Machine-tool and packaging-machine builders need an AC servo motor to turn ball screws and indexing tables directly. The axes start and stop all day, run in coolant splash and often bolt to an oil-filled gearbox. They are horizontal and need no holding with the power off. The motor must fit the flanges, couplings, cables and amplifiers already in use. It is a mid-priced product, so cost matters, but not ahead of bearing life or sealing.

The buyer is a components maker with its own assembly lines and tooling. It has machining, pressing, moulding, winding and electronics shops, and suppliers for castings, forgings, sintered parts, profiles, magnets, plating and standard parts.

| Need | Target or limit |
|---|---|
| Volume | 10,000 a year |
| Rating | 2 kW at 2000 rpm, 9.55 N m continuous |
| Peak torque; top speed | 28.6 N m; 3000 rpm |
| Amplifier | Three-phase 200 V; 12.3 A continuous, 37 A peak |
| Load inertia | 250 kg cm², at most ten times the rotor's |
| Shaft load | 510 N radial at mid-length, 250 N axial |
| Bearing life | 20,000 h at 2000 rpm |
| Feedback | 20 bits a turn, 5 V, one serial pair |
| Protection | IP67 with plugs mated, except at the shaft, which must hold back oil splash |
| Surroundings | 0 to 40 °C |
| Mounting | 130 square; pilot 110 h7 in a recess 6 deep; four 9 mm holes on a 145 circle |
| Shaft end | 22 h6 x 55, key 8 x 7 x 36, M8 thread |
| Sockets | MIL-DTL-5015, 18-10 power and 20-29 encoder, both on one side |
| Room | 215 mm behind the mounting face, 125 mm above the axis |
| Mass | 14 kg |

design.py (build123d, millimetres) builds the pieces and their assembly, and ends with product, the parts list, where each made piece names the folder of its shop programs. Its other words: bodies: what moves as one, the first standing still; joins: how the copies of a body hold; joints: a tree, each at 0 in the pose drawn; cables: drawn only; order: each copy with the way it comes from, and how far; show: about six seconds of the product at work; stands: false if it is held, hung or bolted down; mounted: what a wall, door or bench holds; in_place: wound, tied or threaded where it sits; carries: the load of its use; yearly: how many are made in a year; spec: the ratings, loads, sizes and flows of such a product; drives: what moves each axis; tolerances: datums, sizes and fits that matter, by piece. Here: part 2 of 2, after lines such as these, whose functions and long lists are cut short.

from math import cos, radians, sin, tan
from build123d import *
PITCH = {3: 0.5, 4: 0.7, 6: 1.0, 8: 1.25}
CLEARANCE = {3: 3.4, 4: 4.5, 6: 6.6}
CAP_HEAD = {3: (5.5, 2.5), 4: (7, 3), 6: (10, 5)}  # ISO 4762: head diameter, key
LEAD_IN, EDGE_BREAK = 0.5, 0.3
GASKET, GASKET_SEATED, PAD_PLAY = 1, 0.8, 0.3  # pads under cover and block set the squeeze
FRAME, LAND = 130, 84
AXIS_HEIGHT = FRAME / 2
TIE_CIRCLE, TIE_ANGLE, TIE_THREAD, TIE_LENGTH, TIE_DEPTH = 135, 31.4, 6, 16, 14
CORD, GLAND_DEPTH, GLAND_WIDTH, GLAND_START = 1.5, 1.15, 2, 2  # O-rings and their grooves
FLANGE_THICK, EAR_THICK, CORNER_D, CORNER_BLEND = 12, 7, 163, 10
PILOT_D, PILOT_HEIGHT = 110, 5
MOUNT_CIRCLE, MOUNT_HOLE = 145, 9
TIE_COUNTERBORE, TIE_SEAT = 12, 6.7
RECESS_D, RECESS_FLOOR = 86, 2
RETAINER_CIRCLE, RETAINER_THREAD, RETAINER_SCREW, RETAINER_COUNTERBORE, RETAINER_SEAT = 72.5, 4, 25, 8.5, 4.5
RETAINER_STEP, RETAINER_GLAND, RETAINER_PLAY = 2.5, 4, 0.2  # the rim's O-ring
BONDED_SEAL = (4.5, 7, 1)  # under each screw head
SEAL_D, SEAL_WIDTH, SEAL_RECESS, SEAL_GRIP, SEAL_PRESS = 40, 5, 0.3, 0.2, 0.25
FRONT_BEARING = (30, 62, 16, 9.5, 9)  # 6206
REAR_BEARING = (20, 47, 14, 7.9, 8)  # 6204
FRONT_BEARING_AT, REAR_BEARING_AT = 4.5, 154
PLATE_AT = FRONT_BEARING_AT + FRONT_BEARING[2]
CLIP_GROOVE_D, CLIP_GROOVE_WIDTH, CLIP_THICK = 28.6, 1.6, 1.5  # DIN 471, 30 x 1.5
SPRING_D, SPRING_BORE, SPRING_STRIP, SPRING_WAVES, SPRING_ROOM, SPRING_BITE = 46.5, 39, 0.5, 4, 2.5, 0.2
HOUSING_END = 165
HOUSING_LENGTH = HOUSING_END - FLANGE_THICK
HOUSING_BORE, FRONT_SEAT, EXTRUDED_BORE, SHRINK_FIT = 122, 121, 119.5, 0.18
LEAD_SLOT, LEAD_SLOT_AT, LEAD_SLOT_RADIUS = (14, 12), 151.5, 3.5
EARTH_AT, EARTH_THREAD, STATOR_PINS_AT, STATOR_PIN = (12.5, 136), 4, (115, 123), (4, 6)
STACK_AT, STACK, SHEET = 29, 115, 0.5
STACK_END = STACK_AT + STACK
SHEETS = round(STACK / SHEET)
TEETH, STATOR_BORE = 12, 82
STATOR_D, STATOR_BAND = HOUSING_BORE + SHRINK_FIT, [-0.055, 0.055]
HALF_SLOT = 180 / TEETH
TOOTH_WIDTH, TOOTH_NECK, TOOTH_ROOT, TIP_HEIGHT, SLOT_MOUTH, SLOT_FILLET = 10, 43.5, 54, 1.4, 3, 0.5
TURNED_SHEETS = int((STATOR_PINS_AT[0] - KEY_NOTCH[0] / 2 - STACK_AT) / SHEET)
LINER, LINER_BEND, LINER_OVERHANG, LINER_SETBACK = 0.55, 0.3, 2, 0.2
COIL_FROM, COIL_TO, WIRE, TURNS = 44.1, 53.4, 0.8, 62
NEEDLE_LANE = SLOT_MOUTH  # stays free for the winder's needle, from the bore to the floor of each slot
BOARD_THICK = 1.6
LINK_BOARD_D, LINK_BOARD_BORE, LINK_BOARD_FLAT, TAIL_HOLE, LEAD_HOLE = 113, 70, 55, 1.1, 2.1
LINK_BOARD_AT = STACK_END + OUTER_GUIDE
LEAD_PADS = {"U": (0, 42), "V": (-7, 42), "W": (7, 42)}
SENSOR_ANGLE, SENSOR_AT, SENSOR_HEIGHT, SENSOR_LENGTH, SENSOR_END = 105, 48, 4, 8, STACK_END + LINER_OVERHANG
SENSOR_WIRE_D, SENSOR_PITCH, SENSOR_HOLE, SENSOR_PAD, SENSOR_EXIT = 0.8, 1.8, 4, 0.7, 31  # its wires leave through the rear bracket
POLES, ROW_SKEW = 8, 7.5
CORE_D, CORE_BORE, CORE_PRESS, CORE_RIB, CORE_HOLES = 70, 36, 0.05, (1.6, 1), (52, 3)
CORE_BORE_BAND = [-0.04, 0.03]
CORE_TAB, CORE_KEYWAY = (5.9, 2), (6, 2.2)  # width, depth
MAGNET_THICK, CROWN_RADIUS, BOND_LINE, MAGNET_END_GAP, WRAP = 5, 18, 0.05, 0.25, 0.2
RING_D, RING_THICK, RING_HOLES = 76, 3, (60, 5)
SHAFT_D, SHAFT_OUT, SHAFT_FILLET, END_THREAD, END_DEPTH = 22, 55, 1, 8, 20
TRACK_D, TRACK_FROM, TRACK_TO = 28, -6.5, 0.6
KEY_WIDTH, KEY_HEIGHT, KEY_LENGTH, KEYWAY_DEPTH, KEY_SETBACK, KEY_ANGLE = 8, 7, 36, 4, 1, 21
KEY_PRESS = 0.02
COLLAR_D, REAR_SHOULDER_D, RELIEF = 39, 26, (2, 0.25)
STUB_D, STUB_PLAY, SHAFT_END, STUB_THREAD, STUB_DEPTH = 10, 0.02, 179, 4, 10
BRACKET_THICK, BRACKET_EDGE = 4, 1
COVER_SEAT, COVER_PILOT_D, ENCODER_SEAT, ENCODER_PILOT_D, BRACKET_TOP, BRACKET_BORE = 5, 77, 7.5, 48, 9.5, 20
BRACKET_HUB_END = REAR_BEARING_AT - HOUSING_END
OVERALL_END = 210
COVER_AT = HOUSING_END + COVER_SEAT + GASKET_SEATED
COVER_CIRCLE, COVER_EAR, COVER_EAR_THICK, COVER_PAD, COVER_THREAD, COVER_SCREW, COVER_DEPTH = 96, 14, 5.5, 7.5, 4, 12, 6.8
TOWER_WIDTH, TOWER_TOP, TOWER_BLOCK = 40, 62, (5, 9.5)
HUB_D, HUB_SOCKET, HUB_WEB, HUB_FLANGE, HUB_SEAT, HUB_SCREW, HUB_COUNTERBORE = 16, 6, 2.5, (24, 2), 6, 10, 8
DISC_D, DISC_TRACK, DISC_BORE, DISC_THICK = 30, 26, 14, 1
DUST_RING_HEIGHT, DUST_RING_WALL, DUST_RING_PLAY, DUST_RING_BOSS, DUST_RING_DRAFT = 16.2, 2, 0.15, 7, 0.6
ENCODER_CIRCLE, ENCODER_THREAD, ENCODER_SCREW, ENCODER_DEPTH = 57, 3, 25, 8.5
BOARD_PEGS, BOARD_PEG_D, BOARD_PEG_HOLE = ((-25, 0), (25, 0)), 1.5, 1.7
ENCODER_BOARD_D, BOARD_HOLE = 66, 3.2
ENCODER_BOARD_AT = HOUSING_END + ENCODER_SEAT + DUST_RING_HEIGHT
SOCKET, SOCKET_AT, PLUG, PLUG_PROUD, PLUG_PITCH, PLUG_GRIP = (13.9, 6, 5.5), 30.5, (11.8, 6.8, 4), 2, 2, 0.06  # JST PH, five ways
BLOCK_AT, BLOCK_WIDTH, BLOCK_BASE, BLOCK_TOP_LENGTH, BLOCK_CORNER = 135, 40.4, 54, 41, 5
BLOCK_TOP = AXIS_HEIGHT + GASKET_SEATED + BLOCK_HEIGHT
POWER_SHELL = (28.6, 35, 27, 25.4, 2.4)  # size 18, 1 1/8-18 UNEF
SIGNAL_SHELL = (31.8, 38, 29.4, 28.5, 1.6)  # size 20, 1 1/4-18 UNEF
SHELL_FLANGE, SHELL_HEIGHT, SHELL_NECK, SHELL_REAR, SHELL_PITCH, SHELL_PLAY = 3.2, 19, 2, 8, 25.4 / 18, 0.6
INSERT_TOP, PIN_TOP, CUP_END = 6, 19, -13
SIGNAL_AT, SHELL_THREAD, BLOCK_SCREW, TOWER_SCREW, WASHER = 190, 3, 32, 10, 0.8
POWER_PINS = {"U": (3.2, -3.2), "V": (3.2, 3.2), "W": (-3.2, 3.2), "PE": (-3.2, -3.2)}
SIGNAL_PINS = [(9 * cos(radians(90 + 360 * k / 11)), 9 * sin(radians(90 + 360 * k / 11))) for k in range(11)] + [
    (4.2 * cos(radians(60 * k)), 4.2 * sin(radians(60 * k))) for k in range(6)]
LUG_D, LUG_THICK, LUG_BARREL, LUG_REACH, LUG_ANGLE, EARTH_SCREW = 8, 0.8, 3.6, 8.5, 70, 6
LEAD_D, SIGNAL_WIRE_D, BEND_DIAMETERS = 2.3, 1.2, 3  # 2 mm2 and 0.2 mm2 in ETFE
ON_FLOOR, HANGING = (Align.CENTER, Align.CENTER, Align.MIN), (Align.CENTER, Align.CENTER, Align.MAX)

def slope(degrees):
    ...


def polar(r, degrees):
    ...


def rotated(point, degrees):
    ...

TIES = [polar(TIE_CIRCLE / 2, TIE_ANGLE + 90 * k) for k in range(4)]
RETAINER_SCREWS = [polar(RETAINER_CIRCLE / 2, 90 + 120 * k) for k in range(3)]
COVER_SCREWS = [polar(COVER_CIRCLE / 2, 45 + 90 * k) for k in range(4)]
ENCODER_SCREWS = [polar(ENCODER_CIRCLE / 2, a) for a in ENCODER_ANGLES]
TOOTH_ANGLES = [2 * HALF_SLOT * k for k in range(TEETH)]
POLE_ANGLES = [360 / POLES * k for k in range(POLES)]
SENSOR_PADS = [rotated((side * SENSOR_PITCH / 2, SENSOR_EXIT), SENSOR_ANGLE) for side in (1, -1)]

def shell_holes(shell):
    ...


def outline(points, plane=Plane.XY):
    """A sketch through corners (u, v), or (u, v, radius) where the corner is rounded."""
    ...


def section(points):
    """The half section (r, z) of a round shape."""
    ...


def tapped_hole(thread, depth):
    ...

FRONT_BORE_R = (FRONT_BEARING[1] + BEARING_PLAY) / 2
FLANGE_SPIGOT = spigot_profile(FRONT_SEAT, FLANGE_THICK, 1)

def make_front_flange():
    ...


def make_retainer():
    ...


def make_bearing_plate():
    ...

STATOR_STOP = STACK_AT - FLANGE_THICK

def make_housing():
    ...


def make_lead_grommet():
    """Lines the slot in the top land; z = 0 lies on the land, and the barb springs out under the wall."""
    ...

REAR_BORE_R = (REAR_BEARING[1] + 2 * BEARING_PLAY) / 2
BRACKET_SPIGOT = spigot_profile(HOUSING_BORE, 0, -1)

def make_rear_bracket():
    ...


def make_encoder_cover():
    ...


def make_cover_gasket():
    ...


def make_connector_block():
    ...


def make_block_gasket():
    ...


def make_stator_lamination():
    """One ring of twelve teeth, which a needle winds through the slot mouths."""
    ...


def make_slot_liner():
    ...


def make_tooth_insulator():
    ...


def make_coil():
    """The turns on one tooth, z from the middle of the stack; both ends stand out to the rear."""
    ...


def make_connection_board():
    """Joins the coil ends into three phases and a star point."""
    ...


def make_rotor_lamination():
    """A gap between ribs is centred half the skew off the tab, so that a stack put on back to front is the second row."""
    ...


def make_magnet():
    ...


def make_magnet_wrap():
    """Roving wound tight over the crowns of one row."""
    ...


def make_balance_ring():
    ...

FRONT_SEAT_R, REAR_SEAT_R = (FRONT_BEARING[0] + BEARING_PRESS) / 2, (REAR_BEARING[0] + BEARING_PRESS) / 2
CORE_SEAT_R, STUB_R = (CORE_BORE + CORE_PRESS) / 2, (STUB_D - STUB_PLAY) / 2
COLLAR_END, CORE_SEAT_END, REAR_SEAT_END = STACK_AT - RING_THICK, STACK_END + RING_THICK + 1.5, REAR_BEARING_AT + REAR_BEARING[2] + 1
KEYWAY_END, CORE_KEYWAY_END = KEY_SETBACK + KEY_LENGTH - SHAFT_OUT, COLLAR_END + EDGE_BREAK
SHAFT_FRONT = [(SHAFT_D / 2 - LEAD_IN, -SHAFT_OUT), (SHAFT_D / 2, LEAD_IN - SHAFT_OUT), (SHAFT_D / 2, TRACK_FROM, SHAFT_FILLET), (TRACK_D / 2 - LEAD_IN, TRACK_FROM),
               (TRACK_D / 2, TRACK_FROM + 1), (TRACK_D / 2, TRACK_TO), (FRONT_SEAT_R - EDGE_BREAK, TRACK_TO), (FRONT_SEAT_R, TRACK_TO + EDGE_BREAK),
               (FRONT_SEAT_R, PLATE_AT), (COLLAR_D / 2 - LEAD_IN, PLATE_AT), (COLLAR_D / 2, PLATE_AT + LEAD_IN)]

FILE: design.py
SHAFT_REAR = [(STUB_R - LEAD_IN, SHAFT_END), (STUB_R, SHAFT_END - LEAD_IN), (STUB_R, REAR_SEAT_END, SHAFT_FILLET), (REAR_SEAT_R - LEAD_IN, REAR_SEAT_END), (REAR_SEAT_R, REAR_SEAT_END - LEAD_IN),
              (REAR_SEAT_R, REAR_BEARING_AT), (REAR_SHOULDER_D / 2, REAR_BEARING_AT), (REAR_SHOULDER_D / 2, CORE_SEAT_END, SHAFT_FILLET), (CORE_SEAT_R - LEAD_IN, CORE_SEAT_END),
              (CORE_SEAT_R, CORE_SEAT_END - 1), (CORE_SEAT_R, COLLAR_END), (COLLAR_D / 2, COLLAR_END)]
# Circlip groove, and the grinding reliefs at three shoulders: radius, from, width
SHAFT_GROOVES = [(CLIP_GROOVE_D / 2, FRONT_BEARING_AT - CLIP_GROOVE_WIDTH, CLIP_GROOVE_WIDTH), (FRONT_SEAT_R - RELIEF[1], PLATE_AT - RELIEF[0], RELIEF[0]),
                 (CORE_SEAT_R - RELIEF[1], COLLAR_END, 1), (REAR_SEAT_R - RELIEF[1], REAR_BEARING_AT, RELIEF[0])]


def make_shaft():
    with BuildPart() as shaft:
        revolve(section([(0, -SHAFT_OUT), *SHAFT_FRONT, *SHAFT_REAR[::-1], (0, SHAFT_END)]), Axis.Z)
        for r, start, width in SHAFT_GROOVES:
            revolve(section([(r, start), (COLLAR_D, start), (COLLAR_D, start + width), (r, start + width)]), Axis.Z, mode=Mode.SUBTRACT)
        with BuildSketch(Plane(origin=(0, SHAFT_D / 2 - KEYWAY_DEPTH, 0), x_dir=(0, 0, 1), z_dir=(0, 1, 0))):
            with Locations((KEYWAY_END, 0)):
                SlotOverall(2 * KEY_LENGTH, KEY_WIDTH - KEY_PRESS, align=(Align.MAX, Align.CENTER))
        extrude(amount=KEY_HEIGHT, mode=Mode.SUBTRACT)
        with BuildSketch(Plane(origin=(0, CORE_BORE / 2 - CORE_KEYWAY[1], 0), x_dir=(0, 0, 1), z_dir=(0, 1, 0))):
            with Locations((CORE_KEYWAY_END, 0)):
                SlotOverall(SHAFT_END, CORE_KEYWAY[0], align=(Align.MIN, Align.CENTER))
        extrude(amount=KEY_HEIGHT, mode=Mode.SUBTRACT)
        with Locations(Location((0, 0, -SHAFT_OUT), (180, 0, 0))):
            add(tapped_hole(END_THREAD, END_DEPTH), mode=Mode.SUBTRACT)
        with Locations((0, 0, SHAFT_END)):
            add(tapped_hole(STUB_THREAD, STUB_DEPTH), mode=Mode.SUBTRACT)
    return shaft.part


# ---- Encoder. The hub's z = 0 bears on the end of the shaft
HUB_TOP = HUB_SEAT + DISC_THICK
HUB_PILOT_R = DISC_BORE / 2 - BOND_LINE
HUB_OUTSIDE_FRONT = [(HUB_D / 2 - EDGE_BREAK, -HUB_SOCKET), (HUB_D / 2, EDGE_BREAK - HUB_SOCKET), (HUB_D / 2, HUB_SEAT - HUB_FLANGE[1]), (HUB_FLANGE[0] / 2, HUB_SEAT - HUB_FLANGE[1])]
HUB_OUTSIDE_REAR = [(HUB_PILOT_R - EDGE_BREAK, HUB_TOP), (HUB_PILOT_R, HUB_TOP - EDGE_BREAK), (HUB_PILOT_R, HUB_SEAT), (HUB_FLANGE[0] / 2, HUB_SEAT)]
HUB_SOCKET_BORE = [(STUB_D / 2 + EDGE_BREAK, -HUB_SOCKET), (STUB_D / 2, EDGE_BREAK - HUB_SOCKET), (STUB_D / 2, 0), (CLEARANCE[STUB_THREAD] / 2, 0)]


def make_encoder_hub():
    with BuildPart() as hub:
        revolve(section([*HUB_OUTSIDE_FRONT, *HUB_OUTSIDE_REAR[::-1], (HUB_COUNTERBORE / 2, HUB_TOP), (HUB_COUNTERBORE / 2, HUB_WEB),
                         (CLEARANCE[STUB_THREAD] / 2, HUB_WEB), *HUB_SOCKET_BORE[::-1]]), Axis.Z)
    return hub.part


def make_code_disc():
    with BuildPart() as disc:
        Cylinder(DISC_D / 2, DISC_THICK, align=ON_FLOOR)
        Hole(DISC_BORE / 2)
    return disc.part


def make_encoder_ring():
    """Carries the board and keeps dust off the disc."""
    inside, lean = ENCODER_PILOT_D / 2 + DUST_RING_PLAY / 2, DUST_RING_HEIGHT * slope(DUST_RING_DRAFT)
    with BuildPart() as ring:
        with BuildSketch() as plan:
            Circle(inside + DUST_RING_WALL)
            with Locations(*ENCODER_SCREWS):
                Circle(DUST_RING_BOSS / 2)
            fillet(plan.vertices().filter_by(lambda v: abs(Vector(v).length - inside - DUST_RING_WALL) < 0.01 and abs(v.Y) > 1), 1)
        extrude(amount=DUST_RING_HEIGHT, taper=DUST_RING_DRAFT)
        Cone(inside, inside - lean, DUST_RING_HEIGHT, align=ON_FLOOR, mode=Mode.SUBTRACT)
        with Locations(*ENCODER_SCREWS):
            Cone(CLEARANCE[ENCODER_THREAD] / 2 + lean, CLEARANCE[ENCODER_THREAD] / 2, DUST_RING_HEIGHT, align=ON_FLOOR, mode=Mode.SUBTRACT)
        with Locations(*[(x, y, DUST_RING_HEIGHT) for x, y in BOARD_PEGS]):
            Cone(BOARD_PEG_D / 2, BOARD_PEG_D / 2 - 0.1, BOARD_THICK, align=ON_FLOOR)
    return ring.part


def make_encoder_board():
    with BuildPart() as board:
        Cylinder(ENCODER_BOARD_D / 2, BOARD_THICK, align=ON_FLOOR)
        with Locations(*ENCODER_SCREWS):
            Hole(BOARD_HOLE / 2)
        with Locations(*BOARD_PEGS):
            Hole(BOARD_PEG_HOLE / 2)
        with Locations(*SENSOR_PADS):
            Hole(SENSOR_PAD / 2)
    return board.part


# ---- Bought parts
def make_encoder_socket():
    """Its mouth looks along +y from y = 0."""
    with BuildPart() as socket:
        Box(*SOCKET, align=(Align.CENTER, Align.MAX, Align.MIN))
        with Locations((0, PLUG_PROUD, SOCKET[2] / 2)):
            Box(PLUG[0] - PLUG_GRIP, *PLUG[1:], align=(Align.CENTER, Align.MAX, Align.CENTER), mode=Mode.SUBTRACT)
        with Locations((0, 0, SOCKET[2])):
            Box(PLUG[0] / 2, 2 * (PLUG[1] - PLUG_PROUD), 2, mode=Mode.SUBTRACT)
    return socket.part


def make_encoder_plug():
    with BuildPart() as plug:
        with Locations((0, PLUG_PROUD, 0)):
            Box(*PLUG, align=(Align.CENTER, Align.MAX, Align.CENTER))
        with Locations((0, PLUG_PROUD, PLUG[2] / 2)):
            Box(PLUG[0] / 2 - 0.4, PLUG[1], 0.6, align=(Align.CENTER, Align.MAX, Align.MIN))  # key
    return plug.part


def make_receptacle(shell, pins):
    """z from the underside of the flange."""
    thread, flange, _, rear, _ = shell
    r, root, top = thread / 2, thread / 2 - 0.55 * SHELL_PITCH, SHELL_FLANGE + SHELL_HEIGHT
    first, turns = SHELL_FLANGE + SHELL_NECK, int((SHELL_HEIGHT - SHELL_NECK - 1) / SHELL_PITCH)
    ridges = [p for k in range(turns) for p in ((root, first + k * SHELL_PITCH), (r, first + (k + 0.4) * SHELL_PITCH), (r, first + (k + 0.6) * SHELL_PITCH))]
    mouth = root - 1.5
    with BuildPart() as receptacle:
        with BuildSketch():
            RectangleRounded(flange, flange, 3)
            with Locations(*shell_holes(shell)):
                Circle(1.6, mode=Mode.SUBTRACT)
        extrude(amount=SHELL_FLANGE)
        revolve(section([(0, -SHELL_REAR), (rear / 2, -SHELL_REAR), (rear / 2, SHELL_FLANGE), (root, SHELL_FLANGE), *ridges, (root, first + turns * SHELL_PITCH),
                         (root, top - LEAD_IN), (root - LEAD_IN, top), (mouth, top), (mouth, INSERT_TOP), (0, INSERT_TOP)]), Axis.Z)
        with Locations((0, mouth, INSERT_TOP)):
            Box(1.6, 2, top - INSERT_TOP - 0.8, align=ON_FLOOR)  # polarising key
        with Locations(*pins):
            add(make_contact(shell), mode=Mode.SUBTRACT)
    return receptacle.part


def make_contact(shell):
    """A pin with its solder cup, and the collar that the insert holds."""
    r = shell[4] / 2
    with BuildPart() as contact:
        revolve(section([(0, CUP_END + 3), (r, CUP_END + 3), (r, CUP_END), (1.4 * r, CUP_END), (1.4 * r, -SHELL_REAR), (r, -SHELL_REAR),
                         (r, 0), (r + 0.6, 0), (r + 0.6, 2), (r, 2), (r, PIN_TOP, 0.8 * r), (0, PIN_TOP)]), Axis.Z)
    return contact.part


def make_shell_gasket(shell):
    with BuildPart() as gasket:
        with BuildSketch():
            RectangleRounded(shell[1], shell[1], 3)
            Circle(shell[3] / 2 + 0.2, mode=Mode.SUBTRACT)
            with Locations(*shell_holes(shell)):
                Circle(CLEARANCE[SHELL_THREAD] / 2, mode=Mode.SUBTRACT)
        extrude(amount=GASKET)
    return gasket.part


def make_winding_sensor():
    """Lies in the needle's lane between two coils; z = 0 is its rear end."""
    with BuildPart() as sensor:
        with Locations((0, SENSOR_AT, 0)):
            Box(NEEDLE_LANE - 2 * BOND_LINE, SENSOR_HEIGHT, SENSOR_LENGTH, align=HANGING)
    return sensor.part


def make_earth_lug():
    with BuildPart() as lug:
        with BuildSketch():
            Circle(LUG_D / 2)
            Rectangle(LUG_REACH, LUG_BARREL - 1, align=(Align.MAX, Align.CENTER))
            Circle(EARTH_THREAD / 2 + 0.15, mode=Mode.SUBTRACT)
        extrude(amount=LUG_THICK)
        for d, mode in ((LUG_BARREL, Mode.ADD), (LEAD_D, Mode.SUBTRACT)):
            with BuildSketch(Plane.YZ.offset(-LUG_REACH)):
                with Locations((0, LUG_BARREL / 2 + 0.1)):
                    Circle(d / 2)
            extrude(amount=LUG_REACH - LUG_D / 2 - 0.2, mode=mode)
    return lug.part


def make_cap_screw(d, length):
    head, key = CAP_HEAD[d]
    with BuildPart() as screw:
        revolve(section([(0, -length), (0.4 * d, -length), (d / 2, 0.1 * d - length), (d / 2, 0), (head / 2, 0), (head / 2, 0.9 * d), (0.45 * head, d), (0, d)]), Axis.Z)
        with BuildSketch(Plane.XY.offset(d)):
            RegularPolygon(key / 2, 6, major_radius=False)
        extrude(amount=-0.55 * d, mode=Mode.SUBTRACT)
    return screw.part


def make_washer_screw(d, length):
    """Pan head with a captive washer, whose underside is z = 0."""
    head, top, tip = 0.94 * d, WASHER + 0.8 * d, WASHER - length
    with BuildPart() as screw:
        revolve(section([(0, tip), (0.4 * d, tip), (d / 2, tip + 0.1 * d), (d / 2, 0), (head, 0), (head, WASHER - 0.2), (head - 0.3, WASHER), (head, WASHER + 0.1),
                         (head, top, 0.5 * d), (0, top)]), Axis.Z)
        with BuildSketch(Plane.XY.offset(top)):
            Rectangle(d, d / 4)
            Rectangle(d / 4, d)
        extrude(amount=-d / 2, mode=Mode.SUBTRACT)
    return screw.part


def make_bonded_seal():
    bore, outside, thick = BONDED_SEAL
    with BuildPart() as seal:
        Cylinder(outside / 2, thick, align=ON_FLOOR)
        Hole(bore / 2)
    return seal.part


def make_set_screw(d, length):
    with BuildPart() as screw:
        revolve(section([(0, -length), (0.32 * d, -length), (d / 2, 0.18 * d - length), (d / 2, 0), (0, 0)]), Axis.Z)
        with BuildSketch():
            RegularPolygon(d / 4, 6, major_radius=False)
        extrude(amount=-d / 2, mode=Mode.SUBTRACT)
    return screw.part


def make_key():
    """One end square and one round; z = 0 is the square end, y = 0 the underside."""
    with BuildPart() as key:
        with BuildSketch(Plane(origin=(0, 0, 0), x_dir=(0, 0, 1), z_dir=(0, 1, 0))):
            Rectangle(KEY_LENGTH - KEY_WIDTH / 2, KEY_WIDTH, align=(Align.MIN, Align.CENTER))
            with Locations((KEY_LENGTH - KEY_WIDTH / 2, 0)):
                Circle(KEY_WIDTH / 2)
        extrude(amount=KEY_HEIGHT)
        chamfer(key.edges().group_by(Axis.Y)[0] + key.edges().group_by(Axis.Y)[-1], EDGE_BREAK)
    return key.part


def make_inner_ring(bearing):
    """With the balls."""
    bore, outside, width, ball, balls = bearing
    pitch_r = (bore + outside) / 4
    with BuildPart() as ring:
        revolve(section([(bore / 2, 0, EDGE_BREAK), (pitch_r - 0.3 * ball, 0), (pitch_r - 0.3 * ball, width), (bore / 2, width, EDGE_BREAK)]), Axis.Z)
        with Locations((0, 0, width / 2)), PolarLocations(pitch_r, balls, 180 / balls):
            Sphere(ball / 2, rotation=(0, 90, 0))
    return ring.part


def make_outer_ring(bearing):
    """With both seals."""
    bore, outside, width, ball, _ = bearing
    pitch_r = (bore + outside) / 4
    land, lip = pitch_r + 0.3 * ball, pitch_r - 0.3 * ball + 0.05
    side = [(outside / 2, 0, 1), (land + 1, 0), (land + 1, 0.3), (lip, 0.3), (lip, 1.5), (land, 1.5)]
    with BuildPart() as ring:
        revolve(section(side + [(p[0], width - p[1], *p[2:]) for p in side[::-1]]), Axis.Z)
        with Locations((0, 0, width / 2)):
            Torus(pitch_r, ball / 2 + 0.02, mode=Mode.SUBTRACT)
    return ring.part


def make_circlip():
    r = CLIP_GROOVE_D / 2
    with BuildPart() as clip:
        with BuildSketch():
            with Locations((0, -0.7)):
                Circle(r + 2.8)
            with Locations((-3.2, r + 2.4), (3.2, r + 2.4)):
                Circle(2.4)
                Circle(1, mode=Mode.SUBTRACT)
            Circle(r, mode=Mode.SUBTRACT)
            Rectangle(2, 2 * r, align=(Align.CENTER, Align.MIN), mode=Mode.SUBTRACT)
        extrude(amount=CLIP_THICK)
    return clip.part


def make_wave_spring():
    """One waved turn with a gap; it presses a little into both seats."""
    rise, ribs = (SPRING_ROOM + SPRING_BITE - SPRING_STRIP) / 2, []
    for angle in (7.5 * k for k in range(1, 48)):
        z = SPRING_ROOM / 2 + rise * sin(radians(SPRING_WAVES * angle)) - SPRING_STRIP / 2
        corners = [(SPRING_BORE / 2, z), (SPRING_D / 2, z), (SPRING_D / 2, z + SPRING_STRIP), (SPRING_BORE / 2, z + SPRING_STRIP)]
        ribs.append(outline(corners, Plane(origin=(0, 0, 0), x_dir=(*polar(1, angle), 0), z_dir=(*polar(1, angle - 90), 0))))
    with BuildPart() as spring:
        loft(ribs)
    return spring.part


def make_oil_seal():
    outer, lip, shaft = (SEAL_D + SEAL_PRESS) / 2, TRACK_D / 2 - SEAL_GRIP, TRACK_D / 2
    with BuildPart() as seal:
        revolve(section([(outer, 0, 0.4), (outer, SEAL_WIDTH, 0.4), (shaft + 0.6, SEAL_WIDTH), (shaft + 0.6, 2.8), (lip, 1.6), (lip, 1.3), (shaft + 0.5, 0.5),
                         (shaft + 2, 0.5, 0.5), (shaft + 2.2, 3.6, 0.5), (outer - 2, 3.6, 0.5), (outer - 1.8, 0, 0.4)]), Axis.Z)
    return seal.part


def make_o_ring(bore):
    with BuildPart() as ring:
        Torus(bore / 2 - GLAND_DEPTH + CORD / 2, CORD / 2)
    return ring.part


# ---- Places
MOTOR = Plane(origin=(0, 0, AXIS_HEIGHT), x_dir=(-1, 0, 0), z_dir=(0, 1, 0)).location
ROTOR_ANGLE = 90 - KEY_ANGLE
ROWS = [(STACK_AT, ROTOR_ANGLE + ROW_SKEW / 2), (STACK_AT + STACK / 2, ROTOR_ANGLE - ROW_SKEW / 2)]
POWER_SEAT = AXIS_HEIGHT + BLOCK_TOP + GASKET_SEATED
SIGNAL_SEAT = AXIS_HEIGHT + TOWER_TOP + GASKET_SEATED
SQUEEZE = (GASKET - GASKET_SEATED) / 2
ENCODER_BOARD_TOP = ENCODER_BOARD_AT + BOARD_THICK


def at(station, angle=0, spot=(0, 0), forward=False):
    """A place along the motor, turned about its axis; forward turns the piece end for end."""
    return MOTOR * Location((*spot, station), (0, 0, angle)) * Rotation(0, 180 * forward, 0)


if __name__ == "__main__":
    stator_lamination, rotor_lamination = make_stator_lamination(), make_rotor_lamination()
    liner, insulator, coil, magnet, wrap, balance_ring = make_slot_liner(), make_tooth_insulator(), make_coil(), make_magnet(), make_magnet_wrap(), make_balance_ring()
    tie_screw, retainer_screw = make_cap_screw(TIE_THREAD, TIE_LENGTH), make_cap_screw(RETAINER_THREAD, RETAINER_SCREW)
    cover_screw, encoder_screw = make_cap_screw(COVER_THREAD, COVER_SCREW), make_cap_screw(ENCODER_THREAD, ENCODER_SCREW)
    block_screw, tower_screw = make_washer_screw(SHELL_THREAD, BLOCK_SCREW), make_washer_screw(SHELL_THREAD, TOWER_SCREW)
    set_screw, bonded_seal = make_set_screw(*STATOR_PIN), make_bonded_seal()
    power_contact, signal_contact = make_contact(POWER_SHELL), make_contact(SIGNAL_SHELL)
    assembly = Compound(children=[
        at(FLANGE_THICK) * make_housing(),  # Housing-1
        at(0) * make_front_flange(),  # Front flange-1
        at(-PILOT_HEIGHT) * make_retainer(),  # Retainer-1
        at(SEAL_RECESS - PILOT_HEIGHT) * make_oil_seal(),  # Oil seal-1
        at(PLATE_AT) * make_bearing_plate(),  # Bearing plate-1
        at(HOUSING_END) * make_rear_bracket(),  # Rear bracket-1
        at(FLANGE_THICK + GLAND_START + GLAND_WIDTH / 2) * make_o_ring(FRONT_SEAT),  # Front O-ring-1
        at(HOUSING_END - GLAND_START - GLAND_WIDTH / 2) * make_o_ring(HOUSING_BORE),  # Rear O-ring-1
        at(RETAINER_GLAND + GLAND_WIDTH / 2 - PILOT_HEIGHT) * make_o_ring(RECESS_D),  # Retainer O-ring-1
        *[at(RETAINER_SEAT - PILOT_HEIGHT, 0, p) * bonded_seal for p in RETAINER_SCREWS],  # Bonded seal
        *[at(TIE_SEAT, 0, p, True) * tie_screw for p in TIES],  # Frame screw, thread lock
        *[at(HOUSING_END + BRACKET_THICK, 0, p) * tie_screw for p in TIES],  # Frame screw, thread lock
        *[at(RETAINER_SEAT - PILOT_HEIGHT, 0, p, True) * retainer_screw for p in RETAINER_SCREWS],  # Retainer screw, thread lock
        *[at(STACK_AT + k * SHEET, 180 * (k < TURNED_SHEETS)) * stator_lamination for k in range(SHEETS)],  # Stator lamination
        *[at(STACK_AT - LINER_OVERHANG, a + HALF_SLOT) * liner for a in TOOTH_ANGLES],  # Slot liner
        *[at(STACK_AT, a, forward=True) * insulator for a in TOOTH_ANGLES],  # Tooth insulator
        *[at(STACK_END, a) * insulator for a in TOOTH_ANGLES],  # Tooth insulator
        *[at(STACK_AT + STACK / 2, a) * coil for a in TOOTH_ANGLES],  # Stator coil
        at(SENSOR_END, SENSOR_ANGLE) * make_winding_sensor(),  # Winding sensor-1
        at(LINK_BOARD_AT) * make_connection_board(),  # Connection board-1
        *[Location((0, station, FRAME)) * set_screw for station in STATOR_PINS_AT],  # Stator set screw, thread lock
        Location((0, LEAD_SLOT_AT, FRAME)) * make_lead_grommet(),  # Lead grommet-1
        at(0, ROTOR_ANGLE) * make_shaft(),  # Shaft-1
        at(KEY_SETBACK - SHAFT_OUT, ROTOR_ANGLE) * Location((0, SHAFT_D / 2 - KEYWAY_DEPTH, 0)) * make_key(),  # Key-1
        *[at(STACK_AT + k * SHEET, ROTOR_ANGLE) * rotor_lamination for k in range(SHEETS // 2)],  # Rotor lamination
        *[at(STACK_AT + (k + 1) * SHEET, ROTOR_ANGLE, forward=True) * rotor_lamination for k in range(SHEETS // 2, SHEETS)],  # Rotor lamination
        *[at(start + MAGNET_END_GAP, angle + a) * magnet for start, angle in ROWS for a in POLE_ANGLES],  # Rotor magnet
        *[at(start + MAGNET_END_GAP, angle) * wrap for start, angle in ROWS],  # Magnet wrap
        at(STACK_AT, ROTOR_ANGLE, forward=True) * balance_ring,  # Balance ring-1
        at(STACK_END + RING_THICK, ROTOR_ANGLE, forward=True) * balance_ring,  # Balance ring-2
        at(FRONT_BEARING_AT) * make_inner_ring(FRONT_BEARING),  # Front bearing inner ring-1
        at(FRONT_BEARING_AT) * make_outer_ring(FRONT_BEARING),  # Front bearing outer ring-1
        at(REAR_BEARING_AT) * make_inner_ring(REAR_BEARING),  # Rear bearing inner ring-1
        at(REAR_BEARING_AT) * make_outer_ring(REAR_BEARING),  # Rear bearing outer ring-1
        at(FRONT_BEARING_AT - CLIP_THICK) * make_circlip(),  # Circlip-1
        at(REAR_BEARING_AT + REAR_BEARING[2]) * make_wave_spring(),  # Wave spring-1
        at(SHAFT_END) * make_encoder_hub(),  # Encoder hub-1
        at(SHAFT_END + HUB_SEAT) * make_code_disc(),  # Encoder code disc-1
        at(SHAFT_END + HUB_WEB) * make_cap_screw(STUB_THREAD, HUB_SCREW),  # Hub screw, thread lock-1
        at(HOUSING_END + ENCODER_SEAT) * make_encoder_ring(),  # Encoder ring-1
        at(ENCODER_BOARD_AT) * make_encoder_board(),  # Encoder board-1
        *[at(ENCODER_BOARD_TOP, 0, p) * encoder_screw for p in ENCODER_SCREWS],  # Encoder screw, thread lock
        at(ENCODER_BOARD_TOP, 0, (0, SOCKET_AT)) * make_encoder_socket(),  # Encoder socket-1
        at(ENCODER_BOARD_TOP + SOCKET[2] / 2, 0, (0, SOCKET_AT)) * make_encoder_plug(),  # Encoder plug-1
        at(HOUSING_END + COVER_SEAT - SQUEEZE) * make_cover_gasket(),  # Cover gasket-1
        at(COVER_AT) * make_encoder_cover(),  # Encoder cover-1
        *[at(COVER_AT + COVER_EAR_THICK, 0, p) * cover_screw for p in COVER_SCREWS],  # Cover screw, thread lock
        Location((0, SIGNAL_AT, SIGNAL_SEAT - GASKET + SQUEEZE)) * make_shell_gasket(SIGNAL_SHELL),  # Encoder receptacle gasket-1
        Location((0, SIGNAL_AT, SIGNAL_SEAT)) * make_receptacle(SIGNAL_SHELL, SIGNAL_PINS),  # Encoder receptacle-1
        *[Location((x, SIGNAL_AT + y, SIGNAL_SEAT)) * signal_contact for x, y in SIGNAL_PINS],  # Encoder contact
        *[Location((x, SIGNAL_AT + y, SIGNAL_SEAT + SHELL_FLANGE)) * tower_screw for x, y in shell_holes(SIGNAL_SHELL)],  # Receptacle screw
        Location((*EARTH_AT, FRAME), (0, 0, LUG_ANGLE)) * make_earth_lug(),  # Earth lug-1
        Location((*EARTH_AT, FRAME + LUG_THICK)) * make_washer_screw(EARTH_THREAD, EARTH_SCREW),  # Earth screw-1
        Location((0, BLOCK_AT, FRAME - SQUEEZE)) * make_block_gasket(),  # Block gasket-1
        Location((0, BLOCK_AT, FRAME + GASKET_SEATED)) * make_connector_block(),  # Connector block-1
        Location((0, BLOCK_AT, POWER_SEAT - GASKET + SQUEEZE)) * make_shell_gasket(POWER_SHELL),  # Power receptacle gasket-1
        Location((0, BLOCK_AT, POWER_SEAT)) * make_receptacle(POWER_SHELL, POWER_PINS.values()),  # Power receptacle-1
        *[Location((x, BLOCK_AT + y, POWER_SEAT)) * power_contact for x, y in POWER_PINS.values()],  # Power contact
        *[Location((x, BLOCK_AT + y, POWER_SEAT + SHELL_FLANGE)) * block_screw for x, y in shell_holes(POWER_SHELL)],  # Block screw
    ])


def copies(name, count, first=1):
    return [f"{name}-{k}" for k in range(first, first + count)]


def made(folder, material, finish, **more):
    return {"folder": folder, "material": material, "finish": finish, **more}


def bought(name, material, finish, grams, **more):
    return {"bought": name, "material": material, "finish": finish, "grams": grams, **more}


def washer_screw(d, length, washer, grams):
    thread = {"male": True, "d": d, "pitch": PITCH[d], "from": [0, 0, 0], "to": [0, 0, WASHER - length]}
    return bought(f"pan head screw M{d} x {length} with captive {washer}", "stainless steel 304", "stainless steel", grams, threads=[thread])


def one_by_one(names, way, travel):
    return [{"put": [name], "from": way, "travel": travel} for name in names]


def stacked(name, sheets):
    return {"group": name, "steps": [{"put": sheets[:1]}, *one_by_one(sheets[1:], REAR, 5)]}


def fit(r, z, size, position, ra=0.8):
    """A round face on the motor's axis with its band about the size as drawn: an ISO 286 grade, or [under, over]."""
    return {"at": [0, -r, z], "size": size, "position": position, "ra": ra}

def drawing(seat, register, *features):
    """Datum A is the face that the piece seats on and B its register, each as (r, z)."""
    return {"general": "ISO 2768-mK", "datums": [[0, -r, z] for r, z in (seat, register)], "features": list(features)}


def world(x, y, station):
    """A point of the rear view in the product's frame."""
    return [-x, station, AXIS_HEIGHT + y]


def radial(angle):
    x, y = polar(1, 90 + angle)
    return [-x, 0, y]


def cable(d, colour, *corners):
    """Straight runs from corner to corner, and the start, middle and end of the bend at each."""
    points, radius = [Vector(*corner) for corner in corners], BEND_DIAMETERS * d
    ways = [(b - a).normalized() for a, b in zip(points, points[1:])]
    through = [(points[0], ways[0])]
    for corner, a, b in zip(points[1:], ways, ways[1:]):
        half = radians(a.get_angle(b)) / 2
        run, inset = radius * tan(half), radius / cos(half) - radius
        through += [(corner - a * run, a), (corner + (b - a).normalized() * inset, (a + b).normalized()), (corner + b * run, b)]
    return {"d": d, "finish": colour, "through": [["frame", [round(v, 2) for v in point], [round(v, 3) for v in way]] for point, way in [*through, (points[-1], ways[-1])]]}


def phase_lead(phase, lane, drop, colour):
    """From its solder cup through the grommet and over the rim of the connection board to its pad."""
    (x, y), cup, face = POWER_PINS[phase], POWER_SEAT + CUP_END, LINK_BOARD_AT + BOARD_THICK
    return cable(LEAD_D, colour, (x, BLOCK_AT + y, cup), (x, BLOCK_AT + y, cup - drop), (lane, LEAD_SLOT_AT - 4.5, FRAME + 3.1),
                 (lane, face + 2.2, AXIS_HEIGHT + LINK_BOARD_FLAT), world(*LEAD_PADS[phase], face + LEAD_D / 2))


def earth_lead():
    """The longest lead: it loops through the front of the block, which tips aside for the earth screw."""
    (x, y), cup, level = POWER_PINS["PE"], POWER_SEAT + CUP_END, FRAME + LUG_BARREL / 2 + 0.1
    lug, turn = ([c - v for c, v in zip(EARTH_AT, polar(reach, LUG_ANGLE))] for reach in (LUG_REACH, 26.6))
    return cable(LEAD_D, "green plastic", (x, BLOCK_AT + y, cup), (x, BLOCK_AT + y, cup - 7), (-10.2, BLOCK_AT - 19.1, level + 1), (*turn, level), (*lug, level))


def signal_wire(way, pin, colour):
    """From its solder cup to the plug, by a loop before the board that lets the receptacle lift clear of the cover."""
    (x, y), cup = SIGNAL_PINS[pin], SIGNAL_SEAT + CUP_END
    lane, mouth, top = world((3 - way) * PLUG_PITCH, SOCKET_AT + PLUG_PROUD, ENCODER_BOARD_TOP + SOCKET[2] / 2)
    loop = [(mouth - 18, cup - 4.5), (mouth - 18, top - 3.5), (mouth - 9, top - 3.5), (mouth - 9, top + 5.5), (mouth, top + 5.5), (mouth, top)]
    return cable(SIGNAL_WIRE_D, colour, (x, SIGNAL_AT + y, cup), (x, SIGNAL_AT + y, cup - 4.5), *[(lane, *point) for point in loop])


def sensor_wire(side):
    """From the winding sensor through the connection board, inward behind it, and through the rear bracket to the encoder board."""
    lane, level = side * SENSOR_PITCH / 2, LINK_BOARD_AT + 6
    corners = [(SENSOR_AT, SENSOR_END), (SENSOR_AT, level), (SENSOR_EXIT, level), (SENSOR_EXIT, ENCODER_BOARD_AT)]
    return cable(SENSOR_WIRE_D, "white plastic", *[world(*rotated((lane, r), SENSOR_ANGLE), station) for r, station in corners])


FRONT, REAR, UP, DOWN = [0, -1, 0], [0, 1, 0], [0, 0, 1], [0, 0, -1]
STATOR_SHEETS, ROTOR_SHEETS = copies("Stator lamination", SHEETS), copies("Rotor lamination", SHEETS)
LINERS, COILS, MAGNETS = copies("Slot liner", TEETH), copies("Stator coil", TEETH), copies("Rotor magnet", 2 * POLES)
FRONT_INSULATORS, REAR_INSULATORS = copies("Tooth insulator", TEETH), copies("Tooth insulator", TEETH, TEETH + 1)
POWER_CONTACTS, SIGNAL_CONTACTS = copies("Power contact", len(POWER_PINS)), copies("Encoder contact", len(SIGNAL_PINS))
FRONT_BEARING_NAME = "deep groove ball bearing 6206-2RS C3, 30 x 62 x 16"
REAR_BEARING_NAME = "deep groove ball bearing 6204-2RS C3, 20 x 47 x 14"
POWER_NAME = "box receptacle MS3102A18-10P, 4 pins, 23 A 500 V"
SIGNAL_NAME = "box receptacle MS3102A20-29P, 17 pins"
BLACK = "#17181a paint"

product = {
    "name": "AC servo motor, 130 flange, 2 kW, 2000 rpm",
    "yearly": 10000,
    "pieces": {
        "Housing": made("housing", "aluminium 6063-T6", BLACK),
        "Front flange": made("front_flange", "aluminium A380", "aluminium"),
        "Retainer": made("retainer", "aluminium A380", "aluminium"),
        "Rear bracket": made("rear_bracket", "aluminium A380", BLACK),
        "Encoder cover": made("encoder_cover", "aluminium A380", BLACK),
        "Connector block": made("connector_block", "aluminium A380", BLACK),
        "Bearing plate": made("bearing_plate", "mild steel S235", "zinc steel"),
        "Shaft": made("shaft", "steel C45", "steel"),
        "Stator lamination": made("stator_lamination", "electrical steel M400-50A", "steel"),
        "Rotor lamination": made("rotor_lamination", "electrical steel M400-50A", "steel"),
        "Balance ring": made("balance_ring", "stainless steel 304", "stainless steel"),
        "Tooth insulator": made("tooth_insulator", "PBT-GF30 V0", "#d9c58a plastic"),
        "Slot liner": made("slot_liner", "PET", "white plastic"),
        "Connection board": made("connection_board", "FR4", "green plastic"),
        "Encoder board": made("encoder_board", "FR4", "green plastic"),
        "Encoder hub": made("encoder_hub", "aluminium 6061-T6", "aluminium"),
        "Encoder ring": made("encoder_ring", "PBT-GF30", "black plastic"),
        "Cover gasket": made("cover_gasket", "rubber NBR", "black rubber"),
        "Block gasket": made("block_gasket", "rubber NBR", "black rubber"),
        "Lead grommet": made("lead_grommet", "silicone", "black rubber"),
        # The wire is bought on spools, and needle-wound on the teeth
        "Stator coil": bought(f"enamelled copper winding wire {WIRE}, class F, {TURNS} turns, varnished", "copper", "copper", 78),
        "Winding sensor": bought("Pt1000 winding temperature sensor, 8 x 4 x 2.9, two leads, insulated for 2.5 kV", "PET", "white plastic", 0.2),
        "Rotor magnet": bought("sintered NdFeB N38SH arc magnet 26 x 5 x 57, nickel plated", "NdFeB", "nickel", 44),
        # Limp while it is wound and stiff once cured
        "Magnet wrap": bought("aramid cord, wound 0.2 thick and wetted with epoxy", "aramid cord", "#d8b64a plastic", 4, flexible=True),
        "Front bearing inner ring": bought(FRONT_BEARING_NAME, "bearing steel 100Cr6", "steel", 95),
        "Front bearing outer ring": bought(FRONT_BEARING_NAME, "bearing steel 100Cr6", "steel", 105),
        "Rear bearing inner ring": bought(REAR_BEARING_NAME, "bearing steel 100Cr6", "steel", 48),
        "Rear bearing outer ring": bought(REAR_BEARING_NAME, "bearing steel 100Cr6", "steel", 58),
        "Circlip": bought("circlip DIN 471 30 x 1.5", "spring steel", "blackened steel", 3.3, flexible=True),
        "Wave spring": bought("wave spring for a 47 bearing, 46.5 x 39 x 0.5, four waves, free height 3.8, 130 N at 2.5", "spring steel", "blackened steel", 2, flexible=True),
        "Oil seal": bought("radial shaft seal TC 28 x 40 x 5 NBR", "rubber NBR", "black rubber", 5),
        "Front O-ring": bought("O-ring 118 x 1.5 NBR", "rubber NBR", "black rubber", 0.8),
        "Rear O-ring": bought("O-ring 119 x 1.5 NBR", "rubber NBR", "black rubber", 0.8),
        "Retainer O-ring": bought("O-ring 83 x 1.5 NBR", "rubber NBR", "black rubber", 0.6),
        "Bonded seal": bought("bonded seal M4, 4.5 x 7 x 1, stainless with an NBR lip", "stainless steel 304", "stainless steel", 0.15),
        "Key": bought("parallel key DIN 6885 AB 8 x 7 x 36", "steel C45", "steel", 15),
        "Encoder code disc": bought("chrome on glass reflective encoder disc 30 x 14 x 1, for 20 bits", "glass", "chrome", 1.4),
        "Encoder socket": bought("JST S5B-PH-SM4-TB keyed socket, 5 ways", "PA6-GF30 V0", "#e8e2cf plastic", 0.5),
        "Encoder plug": bought("JST PHR-5 keyed plug, 5 ways", "PA6 V0", "white plastic", 0.3),
        "Power receptacle": bought(POWER_NAME, "aluminium A380", "#26282b paint", 30),
        "Power contact": bought(POWER_NAME, "brass C360", "silver", 1.3),
        "Encoder receptacle": bought(SIGNAL_NAME, "aluminium A380", "#26282b paint", 36),
        "Encoder contact": bought(SIGNAL_NAME, "brass C360", "silver", 0.6),
        "Power receptacle gasket": bought("flange gasket for shell size 18, 1 thick", "rubber NBR", "black rubber", 0.8),
        "Encoder receptacle gasket": bought("flange gasket for shell size 20, 1 thick", "rubber NBR", "black rubber", 0.9),
        "Earth lug": bought("ring terminal M4 for 2 mm2, tinned", "copper", "tin", 0.5),
        "Frame screw, thread lock": {"bought": f"ISO4762 M{TIE_THREAD}x{TIE_LENGTH}", "finish": "stainless steel"},
        "Retainer screw, thread lock": {"bought": f"ISO4762 M{RETAINER_THREAD}x{RETAINER_SCREW}", "finish": "stainless steel"},
        "Cover screw, thread lock": {"bought": f"ISO4762 M{COVER_THREAD}x{COVER_SCREW}", "finish": "stainless steel"},
        "Hub screw, thread lock": {"bought": f"ISO4762 M{STUB_THREAD}x{HUB_SCREW}"},
        "Encoder screw, thread lock": {"bought": f"ISO4762 M{ENCODER_THREAD}x{ENCODER_SCREW}"},
        "Stator set screw, thread lock": {"bought": f"ISO4026 M{STATOR_PIN[0]}x{STATOR_PIN[1]}"},
        "Block screw": washer_screw(SHELL_THREAD, BLOCK_SCREW, "bonded sealing washer and thread lock", 2),
        "Receptacle screw": washer_screw(SHELL_THREAD, TOWER_SCREW, "bonded sealing washer and thread lock", 1),
        "Earth screw": washer_screw(EARTH_THREAD, EARTH_SCREW, "toothed washer", 1.7),
    },
    "bodies": {
        "frame": ["Housing-1"],
        "rotor": ["Shaft-1", "Key-1", *ROTOR_SHEETS, *MAGNETS, *copies("Magnet wrap", 2), *copies("Balance ring", 2), "Front bearing inner ring-1",
                  "Rear bearing inner ring-1", "Circlip-1", "Encoder hub-1", "Encoder code disc-1", "Hub screw, thread lock-1"],
    },
    "joins": [
        # The stacks are bonded by the backlack on their sheets; the winding is varnished
        *[[a, b, "glue"] for stack in (STATOR_SHEETS, ROTOR_SHEETS[:SHEETS // 2], ROTOR_SHEETS[SHEETS // 2:]) for a, b in zip(stack, stack[1:])],
        # A shrink fit: the housing goes on at 160 C
        *[[sheet, "Housing-1", "press"] for sheet in STATOR_SHEETS],
        *[[sheet, "Shaft-1", "press"] for sheet in ROTOR_SHEETS],
        *[[liner, coil, "glue"] for liner, coil in zip(LINERS, COILS)],
        *[[coil, insulator, "tie"] for coil, insulator in zip(2 * COILS, FRONT_INSULATORS + REAR_INSULATORS)],
        *[[coil, "Connection board-1", "solder"] for coil in COILS],
        *[["Winding sensor-1", coil, "glue"] for coil in COILS[3:5]],
        *[[magnet, ROTOR_SHEETS[SHEETS // 4 + k // POLES * SHEETS // 2], "glue"] for k, magnet in enumerate(MAGNETS)],
        *[[f"Magnet wrap-{k // POLES + 1}", magnet, "glue"] for k, magnet in enumerate(MAGNETS)],
        *[[name, "Shaft-1", "press"] for name in ("Balance ring-1", "Balance ring-2", "Front bearing inner ring-1", "Rear bearing inner ring-1", "Key-1")],
        ["Oil seal-1", "Retainer-1", "press"],
        ["Encoder code disc-1", "Encoder hub-1", "glue"],
        ["Encoder socket-1", "Encoder board-1", "solder"],
        # The plug holds by its contacts and a friction lock
        ["Encoder plug-1", "Encoder socket-1", "press"],
    ],
    "joints": [{"name": "shaft", "type": "hinge", "on": "frame", "moves": "rotor", "at": world(0, 0, FRONT_BEARING_AT + FRONT_BEARING[2] / 2), "axis": FRONT}],
    "drives": [{"joint": "shaft", "by": ["Stator coil-1", "Rotor magnet-1"], "rated": 9.55, "peak": 28.6, "speed": 3000 * 6, "brake": False}],
    # Power: the amplifier in its cabinet gives three phases of 200 V, 12.3 A rated and 37 A peak, through the power receptacle,
    # leads U, V, W and the connection board to four coils a phase in parallel, in star. The earth lead bonds the housing.
    # Encoder: 5 V, 0.15 A and one RS-485 pair from the amplifier, with the shield, through the encoder receptacle to the board's plug.
    # The board also reads the winding sensor. At 130 C, or with a sensor wire broken, it stops answering and the amplifier trips.
    # There is no brake and no fan. Fuses, the trips for overcurrent and overload, and the stop circuit are the amplifier's.
    "cables": [
        phase_lead("U", 0, 7.8, "red plastic"), phase_lead("V", POWER_PINS["V"][0], 6.2, "white plastic"), phase_lead("W", POWER_PINS["W"][0], 6.2, "black plastic"), earth_lead(),
        # Ways 1 to 5 of the plug: 5 V, ground, RS-485 A, RS-485 B, shield
        signal_wire(1, 14, "red plastic"), signal_wire(2, 13, "black plastic"), signal_wire(3, 0, "blue plastic"),
        signal_wire(4, 12, "white plastic"), signal_wire(5, 11, "green plastic"),
        # The winding sensor works either way round
        sensor_wire(1), sensor_wire(-1),
    ],
    "order": [
        {"put": ["Housing-1"]},
        {"group": "stator", "steps": [
            {"put": STATOR_SHEETS[:1]}, *one_by_one(STATOR_SHEETS[1:], REAR, 5),
            {"put": LINERS, "from": REAR, "travel": 125},
            {"put": FRONT_INSULATORS, "from": FRONT, "travel": 10},
            {"put": REAR_INSULATORS, "from": REAR, "travel": 10},
            {"put": COILS, "in_place": "wound"},
            {"put": ["Winding sensor-1"], "from": REAR, "travel": 20},
            {"put": ["Connection board-1"], "from": REAR, "travel": 10}]},
        {"put": ["@stator"], "from": REAR, "travel": 155},
        {"put": copies("Stator set screw, thread lock", 2), "from": UP, "travel": 10},
        {"put": ["Lead grommet-1"], "from": UP, "travel": 10},
        # The power receptacle comes with its leads, threaded through gaskets and block; the phases are soldered to the connection board while the rear end is still open
        {"put": ["Earth lug-1"], "from": UP, "travel": 10},
        {"put": ["Earth screw-1"], "from": UP, "travel": 15},
        *one_by_one(["Block gasket-1", "Connector block-1", "Power receptacle gasket-1"], UP, 15),
        {"put": ["Power receptacle-1", *POWER_CONTACTS], "from": UP, "travel": 20},
        {"put": copies("Block screw", 4), "from": UP, "travel": 55},
        {"group": "rear end", "steps": [
            {"put": ["Rear bracket-1"]},
            {"put": ["Rear O-ring-1"], "from": FRONT, "travel": 15},
            {"put": ["Wave spring-1"], "from": FRONT, "travel": 25}]},
        {"put": ["@rear end"], "from": REAR, "travel": 20},
        {"put": copies("Frame screw, thread lock", 4, 5), "from": REAR, "travel": 25},
        {"group": "rotor and flange", "steps": [
            {"put": ["Shaft-1"]},
            stacked("front core", ROTOR_SHEETS[:SHEETS // 2]), stacked("rear core", ROTOR_SHEETS[SHEETS // 2:]),
            *one_by_one(["Balance ring-1", "@front core", "@rear core", "Balance ring-2"], REAR, 160),
            *[{"put": [magnet], "from": radial(ROWS[k // POLES][1] + POLE_ANGLES[k % POLES]), "travel": 20} for k, magnet in enumerate(MAGNETS)],
            *[{"put": [name], "in_place": "wound"} for name in copies("Magnet wrap", 2)],
            {"put": ["Rear bearing inner ring-1", "Rear bearing outer ring-1"], "from": REAR, "travel": 30},
            {"put": ["Bearing plate-1"], "from": FRONT, "travel": 85},
            {"put": ["Front bearing inner ring-1", "Front bearing outer ring-1"], "from": FRONT, "travel": 80},
            {"put": ["Circlip-1"], "from": FRONT, "travel": 65},
            {"group": "flange", "steps": [{"put": ["Front flange-1"]}, {"put": ["Front O-ring-1"], "from": REAR, "travel": 15}]},
            {"put": ["@flange"], "from": FRONT, "travel": 80},
            {"group": "retainer", "steps": [{"put": ["Retainer-1"]}, {"put": ["Oil seal-1"], "from": FRONT, "travel": 10}, {"put": ["Retainer O-ring-1"], "from": REAR, "travel": 10}]},
            {"put": ["@retainer"], "from": FRONT, "travel": 65},
            {"put": copies("Bonded seal", 3), "from": FRONT, "travel": 10},
            {"put": copies("Retainer screw, thread lock", 3), "from": FRONT, "travel": 35}]},
        {"put": ["@rotor and flange"], "from": FRONT, "travel": 175},
        {"put": copies("Frame screw, thread lock", 4), "from": FRONT, "travel": 30},
        {"group": "disc", "steps": [{"put": ["Encoder hub-1"]}, {"put": ["Encoder code disc-1"], "from": REAR, "travel": 5}]},
        {"put": ["@disc"], "from": REAR, "travel": 15},
        *one_by_one(["Hub screw, thread lock-1", "Encoder ring-1"], REAR, 20),
        {"group": "board", "steps": [{"put": ["Encoder board-1"]}, {"put": ["Encoder socket-1"], "from": REAR, "travel": 5}]},
        {"put": ["@board"], "from": REAR, "travel": 10},
        {"put": copies("Encoder screw, thread lock", 3), "from": REAR, "travel": 35},
        *one_by_one(["Cover gasket-1", "Encoder cover-1"], REAR, 35),
        {"put": copies("Cover screw, thread lock", 4), "from": REAR, "travel": 50},
        {"put": ["Encoder plug-1"], "from": UP, "travel": 35},
        {"put": ["Encoder receptacle gasket-1"], "from": UP, "travel": 10},
        {"put": ["Encoder receptacle-1", *SIGNAL_CONTACTS], "from": UP, "travel": 20},
        {"put": copies("Receptacle screw", 4), "from": UP, "travel": 35},
        {"put": ["Key-1"], "from": radial(ROTOR_ANGLE), "travel": 10},
    ],
    "show": [{"move": {"shaft": 90}, "seconds": 0.7}, {"move": {"shaft": 180}, "seconds": 0.7}, {"move": {"shaft": -180}, "seconds": 1.4},
             {"move": {"shaft": 1080}, "seconds": 2.2, "steady": True}, {"move": {"shaft": 720}, "seconds": 1}],
    "tolerances": {
        "Front flange": drawing((FRAME / 2 - 3, 0), (PILOT_D / 2, -PILOT_HEIGHT / 2), fit(PILOT_D / 2, -PILOT_HEIGHT / 2, "h7", 0.03, 1.6),
                                fit(FRONT_BORE_R, PLATE_AT / 2, "JS6", 0.03), fit(FLANGE_SPIGOT[0][0], FLANGE_THICK + GLAND_START / 2, "js7", 0.03, 1.6)),
        "Housing": drawing((FRAME / 2 - 2, 0), (FRONT_SEAT / 2, STATOR_STOP / 2), fit(FRONT_SEAT / 2, STATOR_STOP / 2, "H7", 0.03, 1.6),
                           fit(HOUSING_BORE / 2, HOUSING_LENGTH / 2, "JS7", 0.03, 1.6)),
        "Rear bracket": drawing((FRAME / 2 - 2, 0), (BRACKET_SPIGOT[0][0], -GLAND_START / 2), fit(BRACKET_SPIGOT[0][0], -GLAND_START / 2, "js7", 0.03, 1.6),
                                fit(REAR_BORE_R, BRACKET_HUB_END / 2, "JS6", 0.03)),
        "Shaft": drawing((COLLAR_D / 2 - 2, PLATE_AT), (FRONT_SEAT_R, PLATE_AT / 2), fit(SHAFT_D / 2, -SHAFT_OUT / 2, "h6", 0.02), fit(FRONT_SEAT_R, PLATE_AT / 2, "js5", 0.015),
                         fit(REAR_SEAT_R, REAR_BEARING_AT + REAR_BEARING[2] / 2, "js5", 0.015), fit(CORE_SEAT_R, STACK_AT + STACK / 2, "js6", 0.02)),
        "Stator lamination": drawing((TOOTH_NECK, 0), (STATOR_D / 2, SHEET / 2), fit(STATOR_D / 2, SHEET / 2, STATOR_BAND, 0.1, 3.2)),
        "Rotor lamination": drawing((CORE_BORE / 2 + 2, 0), (CORE_BORE / 2, SHEET / 2), fit(CORE_BORE / 2, SHEET / 2, CORE_BORE_BAND, 0.1, 3.2)),
        "Balance ring": drawing((CORE_BORE / 2 + 2, 0), (CORE_BORE / 2, RING_THICK / 2), fit(CORE_BORE / 2, RING_THICK / 2, "JS7", 0.03, 1.6)),
    },
    "stands": False,
    "mounted": ["Front flange-1"],
    "carries": [{"on": ["Shaft-1"], "newtons": 510}],
    "spec": {
        "size": [FRAME, SHAFT_OUT + OVERALL_END, POWER_SEAT + SHELL_FLANGE + SHELL_HEIGHT], "grams": 13000,
        # IP67 holds with both plugs mated, and not for the shaft's passage
        "volts": 200, "watts": 2000, "ip": 67, "rpm": 3000,
        "mates": [["Front flange-1", f"PCD {MOUNT_CIRCLE}"], ["Shaft-1", f"M{END_THREAD}"]],
        "loads": [{"on": "Shaft-1", "newtons": 510, "way": DOWN, "at": world(0, 0, -SHAFT_OUT / 2)}, {"on": "Shaft-1", "newtons": 250, "way": REAR, "at": world(0, 0, -SHAFT_OUT)},
                  {"joint": "shaft", "newton_metres": 28.6}],
    },
}
